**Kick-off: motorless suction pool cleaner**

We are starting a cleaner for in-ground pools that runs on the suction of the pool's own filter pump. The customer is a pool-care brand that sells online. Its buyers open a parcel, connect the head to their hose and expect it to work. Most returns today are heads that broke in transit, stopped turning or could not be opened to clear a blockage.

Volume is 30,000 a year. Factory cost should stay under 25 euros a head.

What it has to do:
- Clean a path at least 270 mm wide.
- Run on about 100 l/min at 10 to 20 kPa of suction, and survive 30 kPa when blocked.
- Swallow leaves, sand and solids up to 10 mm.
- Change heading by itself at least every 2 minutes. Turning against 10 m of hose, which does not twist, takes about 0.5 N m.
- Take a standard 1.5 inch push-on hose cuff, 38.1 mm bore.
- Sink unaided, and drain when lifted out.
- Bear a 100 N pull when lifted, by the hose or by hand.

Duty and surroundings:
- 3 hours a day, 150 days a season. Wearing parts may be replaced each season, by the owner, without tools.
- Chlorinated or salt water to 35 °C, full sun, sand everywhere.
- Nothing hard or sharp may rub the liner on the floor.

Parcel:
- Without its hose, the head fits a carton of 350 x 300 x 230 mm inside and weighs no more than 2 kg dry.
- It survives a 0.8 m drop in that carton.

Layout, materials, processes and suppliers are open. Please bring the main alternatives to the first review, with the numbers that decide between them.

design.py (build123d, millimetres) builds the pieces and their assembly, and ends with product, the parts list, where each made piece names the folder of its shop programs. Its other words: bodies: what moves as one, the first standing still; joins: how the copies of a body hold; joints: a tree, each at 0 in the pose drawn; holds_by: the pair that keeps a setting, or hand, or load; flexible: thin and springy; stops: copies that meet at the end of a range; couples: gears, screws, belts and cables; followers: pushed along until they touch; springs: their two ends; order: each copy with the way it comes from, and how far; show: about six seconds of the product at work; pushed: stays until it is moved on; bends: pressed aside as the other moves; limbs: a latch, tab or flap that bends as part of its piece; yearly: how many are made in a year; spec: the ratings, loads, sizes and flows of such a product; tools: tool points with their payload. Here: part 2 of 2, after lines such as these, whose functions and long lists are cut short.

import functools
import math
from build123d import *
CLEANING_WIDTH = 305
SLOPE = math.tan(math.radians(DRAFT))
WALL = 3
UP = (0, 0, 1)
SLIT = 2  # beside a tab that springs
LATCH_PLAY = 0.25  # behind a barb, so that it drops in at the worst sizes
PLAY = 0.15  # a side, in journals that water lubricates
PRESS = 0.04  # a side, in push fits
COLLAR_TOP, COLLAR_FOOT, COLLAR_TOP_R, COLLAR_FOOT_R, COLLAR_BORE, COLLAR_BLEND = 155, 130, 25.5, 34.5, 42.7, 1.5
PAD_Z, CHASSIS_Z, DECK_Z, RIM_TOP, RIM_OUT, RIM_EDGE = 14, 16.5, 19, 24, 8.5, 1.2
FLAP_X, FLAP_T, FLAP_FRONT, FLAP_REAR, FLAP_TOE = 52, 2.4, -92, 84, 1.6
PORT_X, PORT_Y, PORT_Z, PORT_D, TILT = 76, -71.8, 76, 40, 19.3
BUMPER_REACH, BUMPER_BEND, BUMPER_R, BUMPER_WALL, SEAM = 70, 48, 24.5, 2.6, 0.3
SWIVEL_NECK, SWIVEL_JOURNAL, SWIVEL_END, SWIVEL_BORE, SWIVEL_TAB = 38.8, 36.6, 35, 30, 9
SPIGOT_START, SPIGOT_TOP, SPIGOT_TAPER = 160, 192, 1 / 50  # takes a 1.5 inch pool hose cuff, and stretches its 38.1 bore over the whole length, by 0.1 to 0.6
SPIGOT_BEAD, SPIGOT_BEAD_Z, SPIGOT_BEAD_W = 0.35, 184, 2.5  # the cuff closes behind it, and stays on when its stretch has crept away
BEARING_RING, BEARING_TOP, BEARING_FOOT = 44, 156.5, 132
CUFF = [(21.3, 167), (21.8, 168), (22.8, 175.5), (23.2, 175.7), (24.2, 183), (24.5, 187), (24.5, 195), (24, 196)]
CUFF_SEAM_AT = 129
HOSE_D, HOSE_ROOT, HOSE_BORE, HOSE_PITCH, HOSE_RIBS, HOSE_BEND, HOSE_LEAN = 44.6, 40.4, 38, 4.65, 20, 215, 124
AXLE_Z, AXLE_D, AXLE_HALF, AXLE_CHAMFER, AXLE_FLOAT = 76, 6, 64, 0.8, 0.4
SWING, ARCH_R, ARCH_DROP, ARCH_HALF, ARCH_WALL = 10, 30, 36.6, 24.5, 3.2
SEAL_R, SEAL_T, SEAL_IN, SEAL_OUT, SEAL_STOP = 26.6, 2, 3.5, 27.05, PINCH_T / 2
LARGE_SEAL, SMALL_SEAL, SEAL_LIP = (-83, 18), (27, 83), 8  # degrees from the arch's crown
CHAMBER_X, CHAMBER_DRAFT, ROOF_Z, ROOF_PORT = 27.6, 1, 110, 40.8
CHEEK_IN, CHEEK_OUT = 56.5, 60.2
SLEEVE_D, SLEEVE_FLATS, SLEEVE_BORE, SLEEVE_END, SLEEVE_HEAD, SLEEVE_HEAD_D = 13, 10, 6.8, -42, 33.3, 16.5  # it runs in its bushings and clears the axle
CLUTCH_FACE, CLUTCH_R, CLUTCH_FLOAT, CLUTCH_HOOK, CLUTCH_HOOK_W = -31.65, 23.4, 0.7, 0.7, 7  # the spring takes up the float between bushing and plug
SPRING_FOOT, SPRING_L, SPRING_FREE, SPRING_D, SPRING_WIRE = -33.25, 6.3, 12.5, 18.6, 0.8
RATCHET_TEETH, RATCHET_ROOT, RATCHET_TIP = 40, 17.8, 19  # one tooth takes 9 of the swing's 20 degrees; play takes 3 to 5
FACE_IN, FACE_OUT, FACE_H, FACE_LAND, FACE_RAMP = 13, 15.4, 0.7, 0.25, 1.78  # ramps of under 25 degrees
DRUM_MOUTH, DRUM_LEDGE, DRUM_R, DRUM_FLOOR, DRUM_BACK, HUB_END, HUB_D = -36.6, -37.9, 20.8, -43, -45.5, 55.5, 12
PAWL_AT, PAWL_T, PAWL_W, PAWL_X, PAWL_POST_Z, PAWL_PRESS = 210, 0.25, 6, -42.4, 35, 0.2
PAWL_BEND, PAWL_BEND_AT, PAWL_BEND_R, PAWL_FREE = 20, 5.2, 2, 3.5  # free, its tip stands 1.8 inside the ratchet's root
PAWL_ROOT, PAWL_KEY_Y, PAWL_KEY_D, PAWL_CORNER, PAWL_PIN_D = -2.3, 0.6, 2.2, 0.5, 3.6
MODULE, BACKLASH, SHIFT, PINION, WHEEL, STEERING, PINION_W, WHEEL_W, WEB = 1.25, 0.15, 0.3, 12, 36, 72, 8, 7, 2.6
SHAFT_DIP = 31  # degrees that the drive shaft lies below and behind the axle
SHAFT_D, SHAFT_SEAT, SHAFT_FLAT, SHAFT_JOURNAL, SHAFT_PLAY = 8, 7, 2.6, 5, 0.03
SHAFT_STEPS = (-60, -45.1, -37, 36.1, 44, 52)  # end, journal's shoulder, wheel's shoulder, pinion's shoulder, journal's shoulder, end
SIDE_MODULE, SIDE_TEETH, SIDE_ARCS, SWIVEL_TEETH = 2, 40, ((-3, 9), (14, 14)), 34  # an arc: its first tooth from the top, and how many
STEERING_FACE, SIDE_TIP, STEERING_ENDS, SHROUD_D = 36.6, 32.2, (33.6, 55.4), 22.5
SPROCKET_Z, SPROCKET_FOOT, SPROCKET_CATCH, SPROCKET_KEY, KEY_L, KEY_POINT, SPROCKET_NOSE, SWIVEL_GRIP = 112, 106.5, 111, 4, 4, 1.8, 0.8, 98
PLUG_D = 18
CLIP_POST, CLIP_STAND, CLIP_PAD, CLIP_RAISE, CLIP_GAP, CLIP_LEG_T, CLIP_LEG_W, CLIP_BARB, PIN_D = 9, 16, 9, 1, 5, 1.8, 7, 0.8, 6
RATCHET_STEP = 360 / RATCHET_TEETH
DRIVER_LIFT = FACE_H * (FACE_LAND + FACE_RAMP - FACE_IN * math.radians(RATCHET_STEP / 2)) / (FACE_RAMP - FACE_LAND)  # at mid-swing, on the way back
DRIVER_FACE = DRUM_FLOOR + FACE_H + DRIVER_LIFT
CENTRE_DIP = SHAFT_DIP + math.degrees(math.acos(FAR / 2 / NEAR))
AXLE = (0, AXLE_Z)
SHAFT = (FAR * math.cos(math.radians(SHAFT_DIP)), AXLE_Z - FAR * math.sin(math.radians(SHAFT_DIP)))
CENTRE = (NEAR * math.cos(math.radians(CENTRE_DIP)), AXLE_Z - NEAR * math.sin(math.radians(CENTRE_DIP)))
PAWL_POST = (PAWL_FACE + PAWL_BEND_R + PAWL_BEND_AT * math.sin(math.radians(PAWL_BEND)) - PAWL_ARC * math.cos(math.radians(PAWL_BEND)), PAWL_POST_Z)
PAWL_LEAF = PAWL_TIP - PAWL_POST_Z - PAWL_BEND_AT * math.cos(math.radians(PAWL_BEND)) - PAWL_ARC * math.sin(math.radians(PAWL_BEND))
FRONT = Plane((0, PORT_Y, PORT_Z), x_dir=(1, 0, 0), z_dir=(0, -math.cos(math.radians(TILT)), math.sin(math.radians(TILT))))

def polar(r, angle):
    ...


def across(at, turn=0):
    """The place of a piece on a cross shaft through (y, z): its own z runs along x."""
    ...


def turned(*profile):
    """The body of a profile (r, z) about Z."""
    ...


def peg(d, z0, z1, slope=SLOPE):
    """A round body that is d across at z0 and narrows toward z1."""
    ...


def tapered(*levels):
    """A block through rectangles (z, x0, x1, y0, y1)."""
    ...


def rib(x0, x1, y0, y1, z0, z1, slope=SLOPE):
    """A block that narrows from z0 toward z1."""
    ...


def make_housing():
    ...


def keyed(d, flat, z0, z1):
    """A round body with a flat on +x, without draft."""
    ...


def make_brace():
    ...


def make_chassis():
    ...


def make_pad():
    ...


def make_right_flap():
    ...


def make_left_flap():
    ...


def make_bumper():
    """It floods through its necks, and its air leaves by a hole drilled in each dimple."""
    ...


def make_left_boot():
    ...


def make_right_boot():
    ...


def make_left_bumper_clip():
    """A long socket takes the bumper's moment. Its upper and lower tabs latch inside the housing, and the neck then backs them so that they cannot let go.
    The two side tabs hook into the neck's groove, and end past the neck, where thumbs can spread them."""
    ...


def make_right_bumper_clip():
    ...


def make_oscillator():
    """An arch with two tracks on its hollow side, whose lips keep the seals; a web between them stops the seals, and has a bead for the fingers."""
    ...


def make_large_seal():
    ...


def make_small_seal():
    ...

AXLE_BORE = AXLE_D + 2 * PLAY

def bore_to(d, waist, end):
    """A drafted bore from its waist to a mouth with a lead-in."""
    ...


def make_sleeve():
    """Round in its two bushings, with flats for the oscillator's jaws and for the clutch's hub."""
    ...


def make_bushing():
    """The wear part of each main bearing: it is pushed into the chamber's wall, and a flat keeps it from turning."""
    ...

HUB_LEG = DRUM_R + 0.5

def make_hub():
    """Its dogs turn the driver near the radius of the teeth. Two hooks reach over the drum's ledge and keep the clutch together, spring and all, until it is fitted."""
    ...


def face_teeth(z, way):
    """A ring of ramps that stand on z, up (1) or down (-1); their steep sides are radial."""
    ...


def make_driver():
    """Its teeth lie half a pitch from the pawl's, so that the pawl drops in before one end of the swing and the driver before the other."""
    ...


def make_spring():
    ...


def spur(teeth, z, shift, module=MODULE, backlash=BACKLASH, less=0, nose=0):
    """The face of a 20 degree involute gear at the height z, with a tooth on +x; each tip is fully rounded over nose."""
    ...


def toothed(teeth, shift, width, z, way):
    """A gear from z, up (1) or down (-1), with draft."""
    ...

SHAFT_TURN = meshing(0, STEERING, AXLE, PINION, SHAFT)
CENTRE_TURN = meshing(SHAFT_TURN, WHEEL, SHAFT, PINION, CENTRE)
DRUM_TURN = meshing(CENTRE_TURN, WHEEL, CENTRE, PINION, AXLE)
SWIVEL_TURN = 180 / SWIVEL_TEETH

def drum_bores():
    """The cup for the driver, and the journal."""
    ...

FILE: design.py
def make_drum():
    with BuildPart() as drum:
        with BuildSketch(Plane.XY.offset(DRUM_BACK)):  # the pawl stands against the steep side of these teeth
            Polygon(*(polar(r, PAWL_AT + k * RATCHET_STEP - back) for k in range(RATCHET_TEETH) for r, back in ((RATCHET_TIP, 1), (RATCHET_TIP, 0), (RATCHET_ROOT, 0))), align=None)
        extrude(amount=DRUM_LEDGE - DRUM_BACK)
        add(turned((0, DRUM_LEDGE), (DRUM_R, DRUM_LEDGE), (DRUM_R, DRUM_LEDGE + 0.7), (DRUM_R - 0.4, DRUM_MOUTH), (0, DRUM_MOUTH)))
        add(toothed(PINION, SHIFT, PINION_W, DRUM_BACK, -1), rotation=(0, 0, DRUM_TURN))
        add(peg(HUB_D - 1, DRUM_BACK - PINION_W, -HUB_END, 2 * SLOPE))
        add(drum_bores(), mode=Mode.SUBTRACT)
        add(face_teeth(DRUM_FLOOR, 1))
    return drum.part


def wheel_body(face, way, hub_ends, teeth=WHEEL):
    """A wheel with its web at the height face, and its rim from there up (1) or down (-1)."""
    rim = MODULE * (teeth / 2 - 1.25 - SHIFT) - WALL
    with BuildPart() as wheel:
        add(toothed(teeth, -SHIFT, WHEEL_W, face, way))
        add(peg(2 * rim, face + way * WEB, face + way * WHEEL_W, -SLOPE), mode=Mode.SUBTRACT)
        add([peg(HUB_D + 0.4, face + way, end) for end in hub_ends])
    return wheel.part


CENTRE_FACE = DRUM_BACK - 1
SHAFT_WHEEL = DRUM_BACK + 0.3
CENTRE_ENDS = (0.3 - CHEEK_IN, -0.3 - CHAMBER_X - WALL)


def make_centre_sprocket():
    with BuildPart() as sprocket:
        add(wheel_body(CENTRE_FACE, -1, CENTRE_ENDS[:1]))
        add(toothed(PINION, SHIFT, PINION_W, CENTRE_FACE, 1))
        add(peg(HUB_D - 1, CENTRE_FACE + PINION_W, CENTRE_ENDS[1], 2 * SLOPE))
        add(centre_bores(), mode=Mode.SUBTRACT)
    return sprocket.part


def centre_bores():
    return [bore_to(PIN_D + 2 * PLAY, sum(CENTRE_ENDS) / 2, end) for end in CENTRE_ENDS]


def spacer_bore():
    return peg(SHAFT_JOURNAL + 1, SHAFT_WHEEL, CENTRE_ENDS[0], -SLOPE)


def gear_bore(z0, z1):
    """It slips over the shaft's flat from z1, so that no stress stays in the hub."""
    d = SHAFT_SEAT + 2 * SHAFT_PLAY
    return [keyed(d, SHAFT_FLAT + SHAFT_PLAY, z0, z1), peg(d + 0.6, z1, z1 - 0.4, 1)]


def make_shaft_wheel():
    """Its long hub reaches to the cheek, which keeps it on its flat."""
    with BuildPart() as wheel:
        add(wheel_body(SHAFT_WHEEL, 1, SHAFT_STEPS[2:3]))
        add(peg(HUB_D - 2, SHAFT_WHEEL, CENTRE_ENDS[0]))
        add([spacer_bore(), *gear_bore(SHAFT_WHEEL, SHAFT_STEPS[2])], mode=Mode.SUBTRACT)
    return wheel.part


def make_shaft_pinion():
    """The short clip keeps it on its flat."""
    with BuildPart() as gear:
        extrude(spur(PINION, 0, SHIFT), amount=PINION_W, dir=UP)
        add(gear_bore(0, PINION_W), mode=Mode.SUBTRACT)
    return gear.part


SHAFT_CHAMFER = 0.4


def make_drive_shaft():
    """The seats of wheel and pinion have a flat on +x."""
    a, b, c, d, e, f = SHAFT_STEPS
    journal, seat, bar, edge = SHAFT_JOURNAL / 2, SHAFT_SEAT / 2, SHAFT_D / 2, SHAFT_CHAMFER
    with BuildPart() as shaft:
        with BuildSketch(Plane.XZ):
            Polygon((0, a), (journal - edge, a), (journal, a + edge), (journal, b), (seat - edge, b), (seat, b + edge), (seat, c), (bar, c),
                    (bar, d), (seat, d), (seat, e - edge), (seat - edge, e), (journal, e), (journal, f - edge), (journal - edge, f), (0, f), align=None)
        revolve(axis=Axis.Z)
        with Locations((SHAFT_FLAT, 0, a), (SHAFT_FLAT, 0, d)):
            Box(SHAFT_D, SHAFT_D, c - a, align=(Align.MIN, Align.CENTER, Align.MIN), mode=Mode.SUBTRACT)
    return shaft.part


def make_steering_drive():
    """Side teeth stand on two arcs; the notch in the centre disc faces down when the short arc is in mesh."""
    cone, back = math.tan(math.radians(20)), STEERING_FACE + WEB
    foot = 2.5 + 2 * cone * (STEERING_FACE - SIDE_MODULE * SWIVEL_TEETH / 2)
    with BuildPart() as drive:
        add(wheel_body(STEERING_FACE, 1, STEERING_ENDS, STEERING))
        add(peg(SHROUD_D, STEERING_FACE, SIDE_TIP).cut(peg(SLEEVE_HEAD_D + 1.2, STEERING_FACE, SIDE_TIP, -SLOPE)))  # keeps grit from the sleeve's head
        add(peg(28, back, back + 3).cut(peg(24, back, back + 3, -SLOPE), rib(-2.5, 2.5, -15, 0, back, back + 3, -SLOPE)))
        with PolarLocations(0, 6):
            add(rib(HUB_D / 2 - 1, MODULE * STEERING / 2 - 4, -0.9, 0.9, back, back + 2.5))
        with Locations(*(polar(SIDE_MODULE * SIDE_TEETH / 2, 90 + 360 / SIDE_TEETH * (first + k)) for first, count in SIDE_ARCS for k in range(count))):
            add(peg(foot, STEERING_FACE, SIDE_TIP, cone))
        add(steering_bores(), mode=Mode.SUBTRACT)
    return drive.part


def steering_bores():
    return [bore_to(AXLE_BORE - 0.1, STEERING_FACE + WHEEL_W, end) for end in STEERING_ENDS]


def make_axle():
    """A plain rod; it lies loose between its two plugs."""
    with BuildPart() as axle:
        Cylinder(AXLE_D / 2, 2 * AXLE_HALF)
        chamfer(axle.edges().filter_by(GeomType.CIRCLE), AXLE_CHAMFER)
    return axle.part


# Squeeze clips and shaft plugs: z = 0 on the cheek's outer face, the post toward -z
CLIP_TOP = CLIP_STAND + 2.2


def clip_seat(at, post=CLIP_POST):
    """The x of the cheek's outer face under a clip."""
    return CHEEK_OUT - SLOPE * (at[1] - post / 2 - DECK_Z)


def clip_leg(at, post):
    """Its levels (z, inner x, outer x, half width) from the bridge to the catch; it steps out to a pad for the finger."""
    catch = CHEEK_IN + SLOPE * (at[1] - CLIP_LEG_W / 2 - DECK_Z) - clip_seat(at, post) - LATCH_PLAY
    levels = ((CLIP_STAND, -CLIP_RAISE - 0.15), (CLIP_PAD + 2, -CLIP_RAISE - 0.1), (CLIP_PAD, -0.05), (catch, 0.1))
    return [(z, post / 2 + CLIP_GAP + out, post / 2 + CLIP_GAP + CLIP_LEG_T + out, CLIP_LEG_W / 2 + SLOPE * z) for z, out in levels]


def clip_head(at, post=CLIP_POST):
    """A bridge on a hollow pedestal, with two legs whose barbs catch behind the cheek."""
    leg, wide, foot, more = clip_leg(at, post), CLIP_LEG_W / 2 + 0.7, post / 2 + 1.5, SLOPE * CLIP_TOP
    root, (catch, inner, outer, half) = leg[0][2], leg[-1]
    barb = [(catch, inner, outer + 0.1 + CLIP_BARB, half), (catch - 0.5, inner + 0.01, outer + 0.08 + CLIP_BARB, half - 0.01), (catch - 2.2, inner + 0.1, outer - 0.3, half - 0.1)]
    with BuildPart() as head:
        add(tapered((CLIP_TOP, 0.03 - root, root - 0.03, -wide - 0.03, wide + 0.03), (CLIP_STAND, -root, root, -wide, wide)))
        add(tapered((CLIP_TOP, -foot - more, foot + more, -post / 2 - more, post / 2 + more), (0, -foot, foot, -post / 2, post / 2)))
        with PolarLocations(0, 2):
            add([tapered(*((z, x0, x1, -y, y) for z, x0, x1, y in levels)) for levels in (leg, barb)])
        add(clip_hollow(post), mode=Mode.SUBTRACT)
    return head.part


def clip_hollow(post=CLIP_POST):
    return rib(0.7 - post / 2, post / 2 - 0.7, 2 - post / 2, post / 2 - 2, CLIP_TOP, 2)


def clip_post(end):
    return turned((0, 0), (CLIP_POST / 2, 0), (CLIP_POST / 2 + SLOPE * (end + 0.4), end + 0.4), (CLIP_POST / 2 - 0.5, end), (0, end))


PLUG_FLOOR, PLUG_MOUTH = (x - clip_seat(AXLE, PLUG_D) for x in (AXLE_HALF + AXLE_FLOAT, HUB_END + 0.05))


def plug_socket():
    r = AXLE_D / 2 + 0.05
    return turned((0, PLUG_FLOOR), (r, PLUG_FLOOR), (r, PLUG_MOUTH + 0.5), (r + 0.4, PLUG_MOUTH), (0, PLUG_MOUTH))


def make_plug():
    """It centres the axle in the cheek, and comes out by a squeeze as the clips do."""
    r, hub = PLUG_D / 2, HUB_D / 2 - 0.9
    with BuildPart() as plug:
        add(clip_head(AXLE, PLUG_D))
        add(turned((r - 1.8, 0), (r - 1.7, -2.8), (r - 0.45, -2.8), (r - 0.03, -2.3), (r - 0.01, 0)))
        add([peg(2 * hub, 0, PLUG_MOUTH), peg(2 * hub, 2, PLUG_FLOOR + 2)])
        add(plug_socket(), mode=Mode.SUBTRACT)
    return plug.part


PIN_END = CHAMBER_X - 0.2 - clip_seat(CENTRE)


def long_clip_bore():
    return turned((0, 2), (2.25, 2), (2.2, -1), (1.7, -4), (1.55, PIN_END / 2 - 1), (0, PIN_END / 2 - 1))


def make_long_clip():
    """Its pin carries the centre sprocket and ends in the chamber's wall."""
    shoulder, r = -CENTRE_ENDS[0] + 0.2 - clip_seat(CENTRE), PIN_D / 2
    with BuildPart() as clip:
        add(clip_head(CENTRE))
        add(clip_post(shoulder))
        add(turned((0, shoulder), (r + 0.12, shoulder), (r - 0.2, PIN_END + 0.5), (r - 0.6, PIN_END), (0, PIN_END)))
        add([long_clip_bore(), peg(3.2, PIN_END, PIN_END / 2 - 3)], mode=Mode.SUBTRACT)
    return clip.part


def make_short_clip():
    """Its socket is the bearing of the drive shaft's far end."""
    mouth = SHAFT_STEPS[3] + PINION_W + 0.3 - clip_seat(SHAFT)
    with BuildPart() as clip:
        add(clip_head(SHAFT))
        add(clip_post(mouth))
        add(bore_to(SHAFT_JOURNAL + 2 * PLAY, -0.5, mouth), mode=Mode.SUBTRACT)
    return clip.part


PAWL_MIDDLE = -PAWL_X - clip_seat(PAWL_POST)


def make_pawl():
    """A long leaf, which each tooth lifts at little stress; the clip's plastic flows through its hole."""
    bend = Axis((0, PAWL_BEND_AT, PAWL_T + PAWL_BEND_R), (1, 0, 0))
    with BuildPart() as pawl:
        with BuildSketch() as root:
            with Locations((0, PAWL_ROOT)):
                Rectangle(PAWL_W, PAWL_BEND_AT - PAWL_ROOT, align=(Align.CENTER, Align.MIN))
            fillet(root.vertices().group_by(Axis.Y)[0], PAWL_CORNER)
            with Locations((0, PAWL_KEY_Y)):
                Circle(PAWL_KEY_D / 2, mode=Mode.SUBTRACT)
        extrude(amount=PAWL_T)
        revolve(pawl.faces().sort_by(Axis.Y)[-1], bend, PAWL_BEND)
        with BuildSketch(Plane(Pos(bend.position) * Rot(PAWL_BEND, 0, 0) * Pos(0, 0, -PAWL_T - PAWL_BEND_R))) as leaf:
            Rectangle(PAWL_W, PAWL_LEAF, align=(Align.CENTER, Align.MIN))
            fillet(leaf.vertices().group_by(Axis.Y)[-1], PAWL_CORNER)
        extrude(amount=PAWL_T)
    return pawl.part


PAWL_IN_CLIP = Rot(0, 0, -PAWL_BEND) * Pos(PAWL_T / 2, 0, PAWL_MIDDLE) * Rot(0, -90, 0)


def clutch_clip_bore():
    return peg(4.4, 2, -6.5)


BLADE_END = PAWL_MIDDLE - PAWL_W / 2 - 1.2


def clip_blade():
    """The flat stretch that holds the pawl's root."""
    return Rot(0, 0, -PAWL_BEND) * rib(-2, 2, -3.4, 3.4, -9, BLADE_END)


def make_clutch_clip():
    """It is moulded round the pawl, which keeps the drum from running back; its pin ends in the chamber's wall, so that it cannot tip away from the drum."""
    end, r = CHAMBER_X - clip_seat(PAWL_POST), PAWL_PIN_D / 2
    with BuildPart() as clip:
        add(clip_head(PAWL_POST))
        add(clip_post(-9))
        add(clip_blade())
        add(turned((0, BLADE_END), (r + 0.06, BLADE_END), (r - 0.05, end + 0.5), (r - 0.45, end), (0, end)))
        add(clutch_clip_bore(), mode=Mode.SUBTRACT)
        add(PAWL_IN_CLIP * make_pawl(), mode=Mode.SUBTRACT)
    return clip.part


# Swivel
HUB_TOP, SWIVEL_FOOT = BEARING_FOOT - 0.3, SPROCKET_FOOT + 0.5


def swivel_bores():
    """The water's way, with the slits beside the two tabs, which stand out below its foot, and the two flared keyways."""
    key, top, end = SPROCKET_KEY / 2 + 0.1, SPROCKET_CATCH + KEY_L + 0.5, SWIVEL_GRIP - 1
    lower = [peg(SWIVEL_BORE, HUB_TOP, end, -SLOPE),
             tapered(*((z, -half, half, -20, 20) for z, half in ((top + KEY_POINT, 0.7), (top, key), (SPROCKET_CATCH, key + 0.05), (SWIVEL_FOOT - 1, key + 1.8))))]
    slit_at = math.degrees(math.asin((SWIVEL_TAB + SLIT) / (SWIVEL_BORE + 2)))
    for way in (-1, 1):
        lower.append(Rot(0, 0, way * slit_at) * rib(-20, 20, -SLIT / 2, SLIT / 2, SPROCKET_CATCH + 11, end, -SLOPE))
        lower.append(rib(-21, 21, *sorted((way * (SWIVEL_TAB + SLIT) / 2, way * 21)), SWIVEL_FOOT, end, -SLOPE))
    r = SWIVEL_BORE / 2
    return lower, [turned((0, HUB_TOP), (r, HUB_TOP), (r + 0.7, BEARING_TOP), (r + 1.2, SPIGOT_TOP + 1), (0, SPIGOT_TOP + 1))]


def spigot(start, less=0):
    """Points (r, z) up the taper and over its bead, to the lead-in."""
    crest = SPIGOT_BEAD_Z + SPIGOT_BEAD_W
    levels = ((start, 0), (SPIGOT_BEAD_Z - 0.3, 0), (SPIGOT_BEAD_Z, SPIGOT_BEAD), (crest, SPIGOT_BEAD), (crest + 3, 0), (SPIGOT_TOP - 1, 0))
    return [((SWIVEL_NECK - SPIGOT_TAPER * (z - SPIGOT_START)) / 2 + out - less, z) for z, out in levels]


def make_swivel():
    end, journal, neck = SWIVEL_END / 2, SWIVEL_JOURNAL / 2, SWIVEL_NECK / 2
    shoulder, catch = BEARING_TOP + LATCH_PLAY, SPROCKET_CATCH - LATCH_PLAY
    with BuildPart() as swivel:
        add(turned((0, SWIVEL_GRIP), (end - 0.9, SWIVEL_GRIP), (end - 0.3, SWIVEL_GRIP + 1), (end - 0.3, SWIVEL_FOOT + 0.2), (end, SWIVEL_FOOT + 1), (end, HUB_TOP), (journal, HUB_TOP),
                   (journal, shoulder), (neck, shoulder), *spigot(SPIGOT_START), (neck - 0.9, SPIGOT_TOP), (0, SPIGOT_TOP)))
        with BuildPart():  # barbs on the two tabs; a pinch below the sprocket frees them
            add(turned((end - 1, SWIVEL_FOOT + 0.3), (end + 0.75, catch - 0.6), (end + 0.75, catch), (end - 1, catch)))
            Box(60, SWIVEL_TAB - 1, 2 * SPIGOT_TOP, mode=Mode.INTERSECT)
        lower, upper = swivel_bores()
        add(lower + upper, mode=Mode.SUBTRACT)
    return swivel.part


BEARING_R, BEARING_TAB = COLLAR_BORE / 2 - 0.1, 10


def bearing_bore():
    """The bore, and the reliefs that let the two tabs spring inward."""
    with BuildPart() as bore:
        add(peg(SWIVEL_JOURNAL + 2.8, COLLAR_TOP - WALL + 1, BEARING_FOOT - 1, -SLOPE))
        add(rib(-30, 30, -BEARING_TAB / 2 - 1.5, BEARING_TAB / 2 + 1.5, COLLAR_TOP, BEARING_FOOT - 1, -SLOPE), mode=Mode.INTERSECT)
        add(peg(SWIVEL_JOURNAL + 2 * PLAY, BEARING_TOP + 1, BEARING_FOOT - 1, -SLOPE))
    return bore.part


def make_swivel_housing():
    catch, root, half = COLLAR_TOP - WALL - LATCH_PLAY, BEARING_FOOT + 5, BEARING_TAB / 2
    with BuildPart() as bearing:
        add(turned((0, BEARING_FOOT), (BEARING_R - 0.6, BEARING_FOOT), (BEARING_R, BEARING_FOOT + 1), (BEARING_R, COLLAR_TOP), (BEARING_RING / 2, COLLAR_TOP), (BEARING_RING / 2, BEARING_TOP - 0.4), (SWIVEL_NECK / 2, BEARING_TOP), (0, BEARING_TOP)))
        with BuildPart():  # barbs under the collar's top
            add(turned((BEARING_R - 1, catch - 6), (BEARING_R + 0.75, catch - 0.6), (BEARING_R + 0.75, catch), (BEARING_R - 1, catch)))
            Box(60, 2 * half - 1, 2 * SPIGOT_TOP, mode=Mode.INTERSECT)
        with BuildSketch(Plane.YZ):
            Polygon((-half - 1.2, root), (-half, root), (-half, catch), (half, catch), (half, root), (half + 1.2, root), (half + 1.2, catch + 1.1), (-half - 1.2, catch + 1.1), align=None)
        extrude(amount=30, both=True, mode=Mode.SUBTRACT)
        add(bearing_bore(), mode=Mode.SUBTRACT)
    return bearing.part


def make_swivel_sprocket():
    """Its teeth have round noses: wherever it stands, the first side tooth of an arc slides off them into a gap."""
    port, top = ROOF_PORT / 2 - 0.2, SPROCKET_Z + WHEEL_W
    with BuildPart() as sprocket:
        extrude(spur(SWIVEL_TEETH, SPROCKET_Z, 0, SIDE_MODULE, 0.1, nose=SPROCKET_NOSE), amount=WHEEL_W, dir=UP)
        add(peg(SIDE_MODULE * (SWIVEL_TEETH - 2.5) - 2 * WALL, SPROCKET_Z + WEB, top, -SLOPE), mode=Mode.SUBTRACT)
        add(turned((0, SPROCKET_FOOT), (port - 0.4, SPROCKET_FOOT), (port - 0.03, SPROCKET_FOOT + 0.6), (port, ROOF_Z + 0.05), (port + 1.3, ROOF_Z + 0.05), (port + 1.3, SPROCKET_Z + 1),
                   (port + 0.2, SPROCKET_Z + 1), (port, HUB_TOP), (0, HUB_TOP)))
        add(sprocket_bores(), mode=Mode.SUBTRACT)
    return sprocket.part


def sprocket_bores():
    """Below the catch, and above it with two keys left standing."""
    bore = SWIVEL_END / 2 + 0.1
    levels = ((SPROCKET_CATCH, SPROCKET_KEY / 2), (SPROCKET_CATCH + KEY_L, SPROCKET_KEY / 2 - 0.05), (SPROCKET_CATCH + KEY_L + KEY_POINT, 0.5))
    key = tapered(*((z, -half, half, SWIVEL_BORE / 2 + 0.4 + SLOPE * (z - SPROCKET_CATCH), 20) for z, half in levels))
    return [peg(2 * bore + 1.8, SPROCKET_CATCH, SPROCKET_FOOT, -SLOPE), bore_to(2 * bore, SPROCKET_CATCH, HUB_TOP).cut(key, key.rotate(Axis.Z, 180))]


def make_hose():
    """The cuffed end of the 360 mm leader hose, with the cuff as the spigot stretches it; the rest is left off and its spiral is drawn as rings"""
    top, crest, wave = CUFF[-1][1], (HOSE_D - HOSE_ROOT) / 2, ((0, 0), (0.18, 0.68), (0.5, 1), (0.82, 0.68), (1, 0))
    bend, step = Axis((HOSE_BEND, 0, top), (0, 1, 0)), math.degrees(HOSE_PITCH / HOSE_BEND)

    def ring(ribs, r):
        return Wire.make_circle(r, Plane.XY.offset(top)).rotate(bend, ribs * step)
    faces = [Shell.make_loft([ring(k + t, HOSE_ROOT / 2 + crest * h) for t, h in wave]).face() for k in range(HOSE_RIBS)]
    faces += [Face.revolve(ring(0, HOSE_BORE / 2).edge(), HOSE_RIBS * step, bend)]
    faces += [Face(ring(k, HOSE_ROOT / 2), [ring(k, HOSE_BORE / 2)]) for k in (0, HOSE_RIBS)]
    with BuildPart() as hose:
        add(Solid(Shell(faces)))
        add(turned(*CUFF, (HOSE_BORE / 2 - 0.3, top), *spigot(CUFF[0][1], PRESS)[::-1]))
        with BuildSketch(*(Plane.XZ.rotated((0, 0, CUFF_SEAM_AT + turn)) for turn in (0, 180))):  # the cuff's mould seam
            Polygon(*((r + SEAM, z) for r, z in CUFF[1:-1]), *((r - 1, z) for r, z in CUFF[-2:0:-1]), align=None)
        extrude(amount=SEAM, both=True)
    return hose.part


def seal_place(span, side):
    return across(AXLE) * Pos(0, -ARCH_DROP, side * (SEAL_IN + SEAL_OUT) / 2) * Rot(0, 0, 90 - sum(span) / 2)


def clip_place(at, side, post=CLIP_POST):
    return across(at) * Pos(0, 0, side * clip_seat(at, post)) * Rot(0, 90 - 90 * side, 0)


if __name__ == "__main__":
    large_seal, small_seal, bushing, plug = make_large_seal(), make_small_seal(), make_bushing(), make_plug()
    assembly = Compound(children=[
        Location() * make_housing(),  # Outer housing-1
        Location() * make_brace(),  # Support brace-1
        Location() * make_chassis(),  # Chassis-1
        Location() * make_pad(),  # Pad-1
        Pos(-FLAP_X, 0, 0) * make_right_flap(),  # Right seal flap-1
        Pos(FLAP_X, 0, 0) * make_left_flap(),  # Left seal flap-1
        FRONT.location * make_bumper(),  # Bumper-1
        FRONT.location * Pos(-PORT_X, 0, 0) * make_right_boot(),  # Right boot-1
        FRONT.location * Pos(PORT_X, 0, 0) * make_left_boot(),  # Left boot-1
        FRONT.location * Pos(-PORT_X, 0, 0) * make_right_bumper_clip(),  # Right bumper clip-1
        FRONT.location * Pos(PORT_X, 0, 0) * make_left_bumper_clip(),  # Left bumper clip-1
        across(AXLE) * make_oscillator(),  # Oscillator-1
        *[seal_place(LARGE_SEAL, side) * large_seal for side in (-1, 1)],  # Large sliding seal
        *[seal_place(SMALL_SEAL, side) * small_seal for side in (-1, 1)],  # Small sliding seal
        across(AXLE) * make_sleeve(),  # Oscillator sleeve-1
        *[across(AXLE, 90) * Rot(turn, 0, 0) * bushing for turn in (180, 0)],  # Sleeve bushing
        across(AXLE) * make_axle(),  # Axle-1
        *[clip_place(AXLE, side, PLUG_D) * plug for side in (-1, 1)],  # Shaft plug
        across(AXLE) * make_hub(),  # Clutch hub-1
        across(AXLE) * make_driver(),  # Clutch driver-1
        across(AXLE) * Pos(0, 0, SPRING_FOOT - SPRING_L) * make_spring(),  # Clutch spring-1
        across(AXLE) * make_drum(),  # Clutch drum-1
        clip_place(PAWL_POST, -1) * make_clutch_clip(),  # Clutch clip-1
        clip_place(PAWL_POST, -1) * PAWL_IN_CLIP * make_pawl(),  # Pawl-1
        across(CENTRE, CENTRE_TURN) * make_centre_sprocket(),  # Centre sprocket-1
        clip_place(CENTRE, -1) * make_long_clip(),  # Long sprocket clip-1
        across(SHAFT, SHAFT_TURN) * make_drive_shaft(),  # Drive shaft-1
        across(SHAFT, SHAFT_TURN) * make_shaft_wheel(),  # Drive shaft wheel-1
        across(SHAFT, SHAFT_TURN) * Pos(0, 0, SHAFT_STEPS[3] + PINION_W) * Rot(180, 0, 0) * make_shaft_pinion(),  # Drive shaft pinion-1
        clip_place(SHAFT, 1) * make_short_clip(),  # Short sprocket clip-1
        across(AXLE) * make_steering_drive(),  # Large steering drive-1
        Rot(0, 0, SWIVEL_TURN) * make_swivel_sprocket(),  # Swivel sprocket-1
        Location() * make_swivel_housing(),  # Swivel housing-1
        Rot(0, 0, SWIVEL_TURN) * make_swivel(),  # Swivel-1
        Rot(0, 0, HOSE_LEAN) * make_hose(),  # Leader hose-1
    ])

LIGHT, DARK, BLACK, WHITE = "#d2d4d2 plastic", "#5b585b plastic", "#2e2c2c plastic", "#ecebe4 plastic"
SEALS = [(f"{size.lower()} seal {k}", f"{size} sliding seal-{k}", span, side) for size, span in (("Large", LARGE_SEAL), ("Small", SMALL_SEAL)) for k, side in ((1, -1), (2, 1))]
SEAL_TRAVEL = SEAL_IN - SEAL_STOP
OUT = list(FRONT.z_dir)


def hinge(name, body, at, way=-1, **more):
    return {"name": name, "type": "hinge", "on": "head", "moves": body, "at": [0, *at], "axis": [way, 0, 0], **more}


def put(copies, way, travel):
    return {"put": copies, "from": way, "travel": travel}


def cycle(teeth, seconds, seals=0):
    """The oscillator swings back, and the pawl holds the drum after so many teeth; it swings forward, and takes the drum past the next."""
    return [{"move": {"oscillator": -SWING, "clutch": teeth * RATCHET_STEP, **{name: seals for name, *_ in SEALS}}, "seconds": seconds / 2},
            {"move": {"oscillator": SWING, "clutch": (teeth + 0.5) * RATCHET_STEP + SWING}, "seconds": seconds / 2}]


def moulded(name, material, finish, **more):
    return {name: {"folder": name.lower().replace(" ", "_"), "material": material, "finish": finish, **more}}


product = {
    "name": "Suction pool cleaner",
    "yearly": 30000,
    "pieces": {
        **moulded("Outer housing", "ASA", LIGHT),
        **moulded("Support brace", "ABS", LIGHT),
        **moulded("Chassis", "ABS", DARK),
        **moulded("Pad", "TPU", DARK),
        **moulded("Right seal flap", "TPU", DARK),
        **moulded("Left seal flap", "TPU", DARK),
        **moulded("Bumper", "HDPE", BLACK),
        **moulded("Right boot", "TPE", BLACK),
        **moulded("Left boot", "TPE", BLACK),
        **moulded("Right bumper clip", "acetal (POM)", BLACK),
        **moulded("Left bumper clip", "acetal (POM)", BLACK),
        **moulded("Oscillator", "acetal (POM)", DARK),
        **moulded("Large sliding seal", "HDPE", WHITE),
        **moulded("Small sliding seal", "HDPE", WHITE),
        **moulded("Oscillator sleeve", "acetal (POM)", WHITE),
        **moulded("Sleeve bushing", "PA6", WHITE),
        **moulded("Shaft plug", "acetal (POM)", WHITE),
        **moulded("Clutch hub", "acetal (POM)", WHITE),
        **moulded("Clutch driver", "PA6", DARK),
        **moulded("Clutch drum", "acetal (POM)", WHITE),
        **moulded("Clutch clip", "acetal (POM)", BLACK),
        **moulded("Centre sprocket", "PBT-GF30", DARK),
        **moulded("Long sprocket clip", "acetal (POM)", BLACK),
        **moulded("Short sprocket clip", "acetal (POM)", BLACK),
        **moulded("Drive shaft wheel", "acetal (POM)", WHITE),
        **moulded("Drive shaft pinion", "acetal (POM)", WHITE),
        **moulded("Large steering drive", "PBT-GF30", DARK),
        **moulded("Swivel sprocket", "acetal (POM)", WHITE),
        **moulded("Swivel housing", "ASA", LIGHT),
        **moulded("Swivel", "acetal (POM)", LIGHT),
        "Axle": {"folder": "axle", "material": "stainless steel 316", "finish": "stainless steel"},
        "Drive shaft": {"folder": "drive_shaft", "material": "stainless steel 316", "finish": "stainless steel"},
        "Clutch spring": {"folder": "clutch_spring", "material": "stainless steel 316", "finish": "stainless steel"},
        "Pawl": {"folder": "pawl", "material": "stainless steel 316", "finish": "stainless steel", "flexible": True},  # spring-hard strip
        "Leader hose": {"bought": "pool cleaner leader hose 38 mm with cuff", "material": "LDPE", "finish": "#454346 plastic", "grams": 45},  # the mass of the length that is drawn
    },

    "bodies": {
        "hose": ["Swivel-1", "Swivel sprocket-1", "Leader hose-1"],  # it resists twisting, so the head turns under it; it is taken as rigid and still
        "head": ["Outer housing-1", "Support brace-1", "Chassis-1", "Pad-1", "Bumper-1", "Swivel housing-1", "Axle-1", "Pawl-1",
                 *(f"{piece}-{k}" for piece in ("Sleeve bushing", "Shaft plug") for k in (1, 2)),
                 *(f"{side} {piece}-1" for side in ("Right", "Left") for piece in ("seal flap", "boot", "bumper clip")),
                 *(f"{clip} clip-1" for clip in ("Clutch", "Long sprocket", "Short sprocket"))],
        "oscillator": ["Oscillator-1", "Oscillator sleeve-1", "Clutch hub-1", "Clutch spring-1"],
        **{name: [copy] for name, copy, span, side in SEALS},
        "driver": ["Clutch driver-1"],
        "drum": ["Clutch drum-1"],
        "centre sprocket": ["Centre sprocket-1"],
        "drive shaft": ["Drive shaft-1", "Drive shaft wheel-1", "Drive shaft pinion-1"],
        "steering drive": ["Large steering drive-1"],
    },
    "joins": [
        ["Pad-1", "Chassis-1", "overmould"],
        ["Pad-1", "Outer housing-1", "snap"],
        *([f"{side} seal flap-1", "Chassis-1", "snap"] for side in ("Right", "Left")),
        *([f"{side} bumper clip-1", other, "snap"] for side in ("Right", "Left") for other in ("Outer housing-1", "Bumper-1")),
        ["Oscillator-1", "Oscillator sleeve-1", "snap"],
        ["Support brace-1", "Chassis-1", "press"],
        *([f"{piece}-{k}", "Support brace-1", how] for piece, how in (("Sleeve bushing", "press"), ("Shaft plug", "snap")) for k in (1, 2)),
        ["Clutch clip-1", "Pawl-1", "overmould"],
        *([f"{clip} clip-1", "Support brace-1", "snap"] for clip in ("Clutch", "Long sprocket", "Short sprocket")),
        ["Swivel housing-1", "Outer housing-1", "snap"],
        ["Swivel-1", "Swivel sprocket-1", "snap"],
        *(["Leader hose-1", "Swivel-1", how] for how in ("press", "snap")),  # stretched on the taper, and over its bead
    ],
    "joints": [
        {"name": "swivel", "type": "hinge", "on": "hose", "moves": "head", "at": [0, 0, COLLAR_TOP], "axis": [0, 0, 1]},
        hinge("oscillator", "oscillator", AXLE, range=[-SWING, SWING], holds_by="load"),
        *({"name": name, "type": "slide", "on": "oscillator", "moves": name, "at": list(seal_place(span, side).position), "axis": [side, 0, 0], "range": [-SEAL_TRAVEL, 0], "holds_by": "load"} for name, copy, span, side in SEALS),
        {"name": "driver", "type": "slide", "on": "oscillator", "moves": "driver", "at": [DRIVER_FACE, *AXLE], "axis": [1, 0, 0], "range": [-DRIVER_LIFT, FACE_H - DRIVER_LIFT]},
        hinge("clutch", "drum", AXLE, holds_by=["Pawl-1", "Clutch drum-1"]),
        hinge("centre sprocket", "centre sprocket", CENTRE),
        hinge("drive shaft", "drive shaft", SHAFT),
        hinge("steering drive", "steering drive", AXLE),
    ],
    "stops": [
        *({"joint": "oscillator", "at": at, "between": ["Oscillator-1", "Support brace-1"]} for at in (-SWING, SWING)),
        *({"joint": name, "at": at, "between": [copy, other]} for name, copy, span, side in SEALS for at, other in ((-SEAL_TRAVEL, "Oscillator-1"), (0, "Support brace-1"))),
    ],
    "couples": [
        {"follows": "centre sprocket", "drive": "clutch", "ratio": -PINION / WHEEL, "between": ["Centre sprocket-1", "Clutch drum-1"]},
        {"follows": "drive shaft", "drive": "centre sprocket", "ratio": -PINION / WHEEL, "between": ["Drive shaft wheel-1", "Centre sprocket-1"]},
        {"follows": "steering drive", "drive": "drive shaft", "ratio": -PINION / STEERING, "between": ["Large steering drive-1", "Drive shaft pinion-1"]},
    ],
    "followers": [
        {"joint": "driver", "between": ["Clutch driver-1", "Clutch drum-1"], "toward": -1},
        {"joint": "swivel", "between": ["Large steering drive-1", "Swivel sprocket-1"], "pushed": True},
    ],
    # The hub's hooks spring over the drum's ledge once, as the clutch is put together; in work they stand clear of it.
    "limbs": [{"name": f"clutch hook {k}", "of": "Clutch hub-1", "box": [[way * HUB_LEG - 2, -CLUTCH_HOOK_W, DRUM_FLOOR], [way * HUB_LEG + 2, CLUTCH_HOOK_W, SPRING_FOOT - 0.1]],
               "at": [SPRING_FOOT, way * (HUB_LEG + 0.7), AXLE_Z], "axis": [0, 0, -way], "range": [0, 8]} for k, way in ((1, -1), (2, 1))],
    "bends": [["Pawl-1", "Clutch drum-1"]],
    "springs": [{"copy": "Clutch spring-1", "from": ["oscillator", [SPRING_FOOT, *AXLE]], "to": ["driver", [SPRING_FOOT - SPRING_L, *AXLE]]}],
    "order": [
        {"group": "mechanism", "steps": [  # it is finished and tried on the open brace; each loose piece is caught by the next
            {"put": ["Support brace-1"]},
            *({"put": [f"Sleeve bushing-{k}"], "path": [[side * 7.5, 0, 0], [0, 0, 50]]} for k, side in ((1, -1), (2, 1))),
            {"group": "pawl", "steps": [{"put": ["Pawl-1"]}, put(["Clutch clip-1"], [-1, 0, 0], 12)]},  # the clip is moulded round the pawl, not pushed on
            put(["@pawl"], [-1, 0, 0], 40),
            {"group": "clutch", "steps": [{"put": ["Clutch hub-1"]}, *(put([f"Clutch {piece}-1"], [-1, 0, 0], 14) for piece in ("spring", "driver", "drum"))]},
            {"put": ["@clutch"], "path": [[0, *polar(6, PAWL_AT - 180)], [0, 0, 60]]},
            put(["Oscillator sleeve-1"], [1, 0, 0], 110),
            put(["Shaft plug-1"], [-1, 0, 0], 12),
            {"put": ["Large steering drive-1"], "path": [[1.4, 0, 0], [0, 0, 90]]},
            put(["Axle-1"], [1, 0, 0], 130),
            put(["Shaft plug-2"], [1, 0, 0], 14),
            {"group": "oscillator", "steps": [{"put": ["Oscillator-1"]}, *(put([copy], [side, 0, 0], 30) for name, copy, span, side in SEALS)]},
            put(["@oscillator"], [0, 0, -1], 70),
            {"put": ["Centre sprocket-1"], "path": [[0, *polar(4, -CENTRE_DIP)], [0, 70, 0]]},
            put(["Long sprocket clip-1"], [-1, 0, 0], 36),
            {"group": "drive shaft", "steps": [{"put": ["Drive shaft-1"]}, put(["Drive shaft wheel-1"], [-1, 0, 0], 30), put(["Drive shaft pinion-1"], [1, 0, 0], 20)]},
            {"put": ["@drive shaft"], "path": [[4, 0, 0], [0, *polar(50, -SHAFT_DIP / 2)]]},
            put(["Short sprocket clip-1"], [1, 0, 0], 18),
            put(["Swivel sprocket-1"], [0, 0, 1], 25)]},
        {"group": "chassis", "steps": [{"put": ["Chassis-1"]}, put(["Pad-1"], [0, 0, -1], 15), put(["Right seal flap-1", "Left seal flap-1"], [0, 0, -1], 25)]},  # the pad is moulded onto the chassis, not pushed on
        {"group": "bumper", "steps": [{"put": ["Bumper-1"]}, put(["Right boot-1", "Left boot-1"], list(-FRONT.z_dir), 55)]},
        {"group": "housing", "steps": [
            {"put": ["Outer housing-1"]},
            put(["Swivel housing-1"], [0, 0, 1], 30),
            put(["Right bumper clip-1", "Left bumper clip-1"], OUT, 36),
            put(["@bumper"], OUT, 50)]},
        {"put": ["@chassis"]},
        put(["@mechanism"], [0, 0, 1], 12),
        put(["@housing"], [0, 0, 1], 120),
        put(["Swivel-1"], [0, 0, 1], 62),
        put(["Leader hose-1"], [0, 0, 1], 30),
    ],
    "show": [
        *(step for k in range(3) for step in cycle(k, 0.5, -SEAL_TRAVEL if k == 1 else 0)),
        *(step for k in range(1, 10) for step in cycle(2 + 166 * k, 0.5)),
    ],
    # The pool's pump is the only supply: there is no motor, board, sensor or cable, and stopping the pump stops the cleaner.
    "tools": [{"on": "Chassis-1", "at": [0, 0, CHASSIS_Z], "payload_kg": 0}],
    "spec": {
        "grams": 1500,
        "size": [CLEANING_WIDTH, None, None],
        "flows": [{"of": "water", "bar": 0.3, "in": [0, 0, DECK_Z], "out": [0, 0, CUFF[-1][1]]}],  # the 0.3 bar is suction
        "loads": [{"on": "Bumper-1", "newtons": 100, "way": [0, 0, 1], "at": list(FRONT.from_local_coords((0, -BUMPER_R, BUMPER_REACH)))},
                  {"on": "Swivel-1", "newtons": 100, "way": [0, 0, 1], "at": [0, 0, SPIGOT_START]},
                  {"joint": "steering drive", "newton_metres": 1}],
    },
}
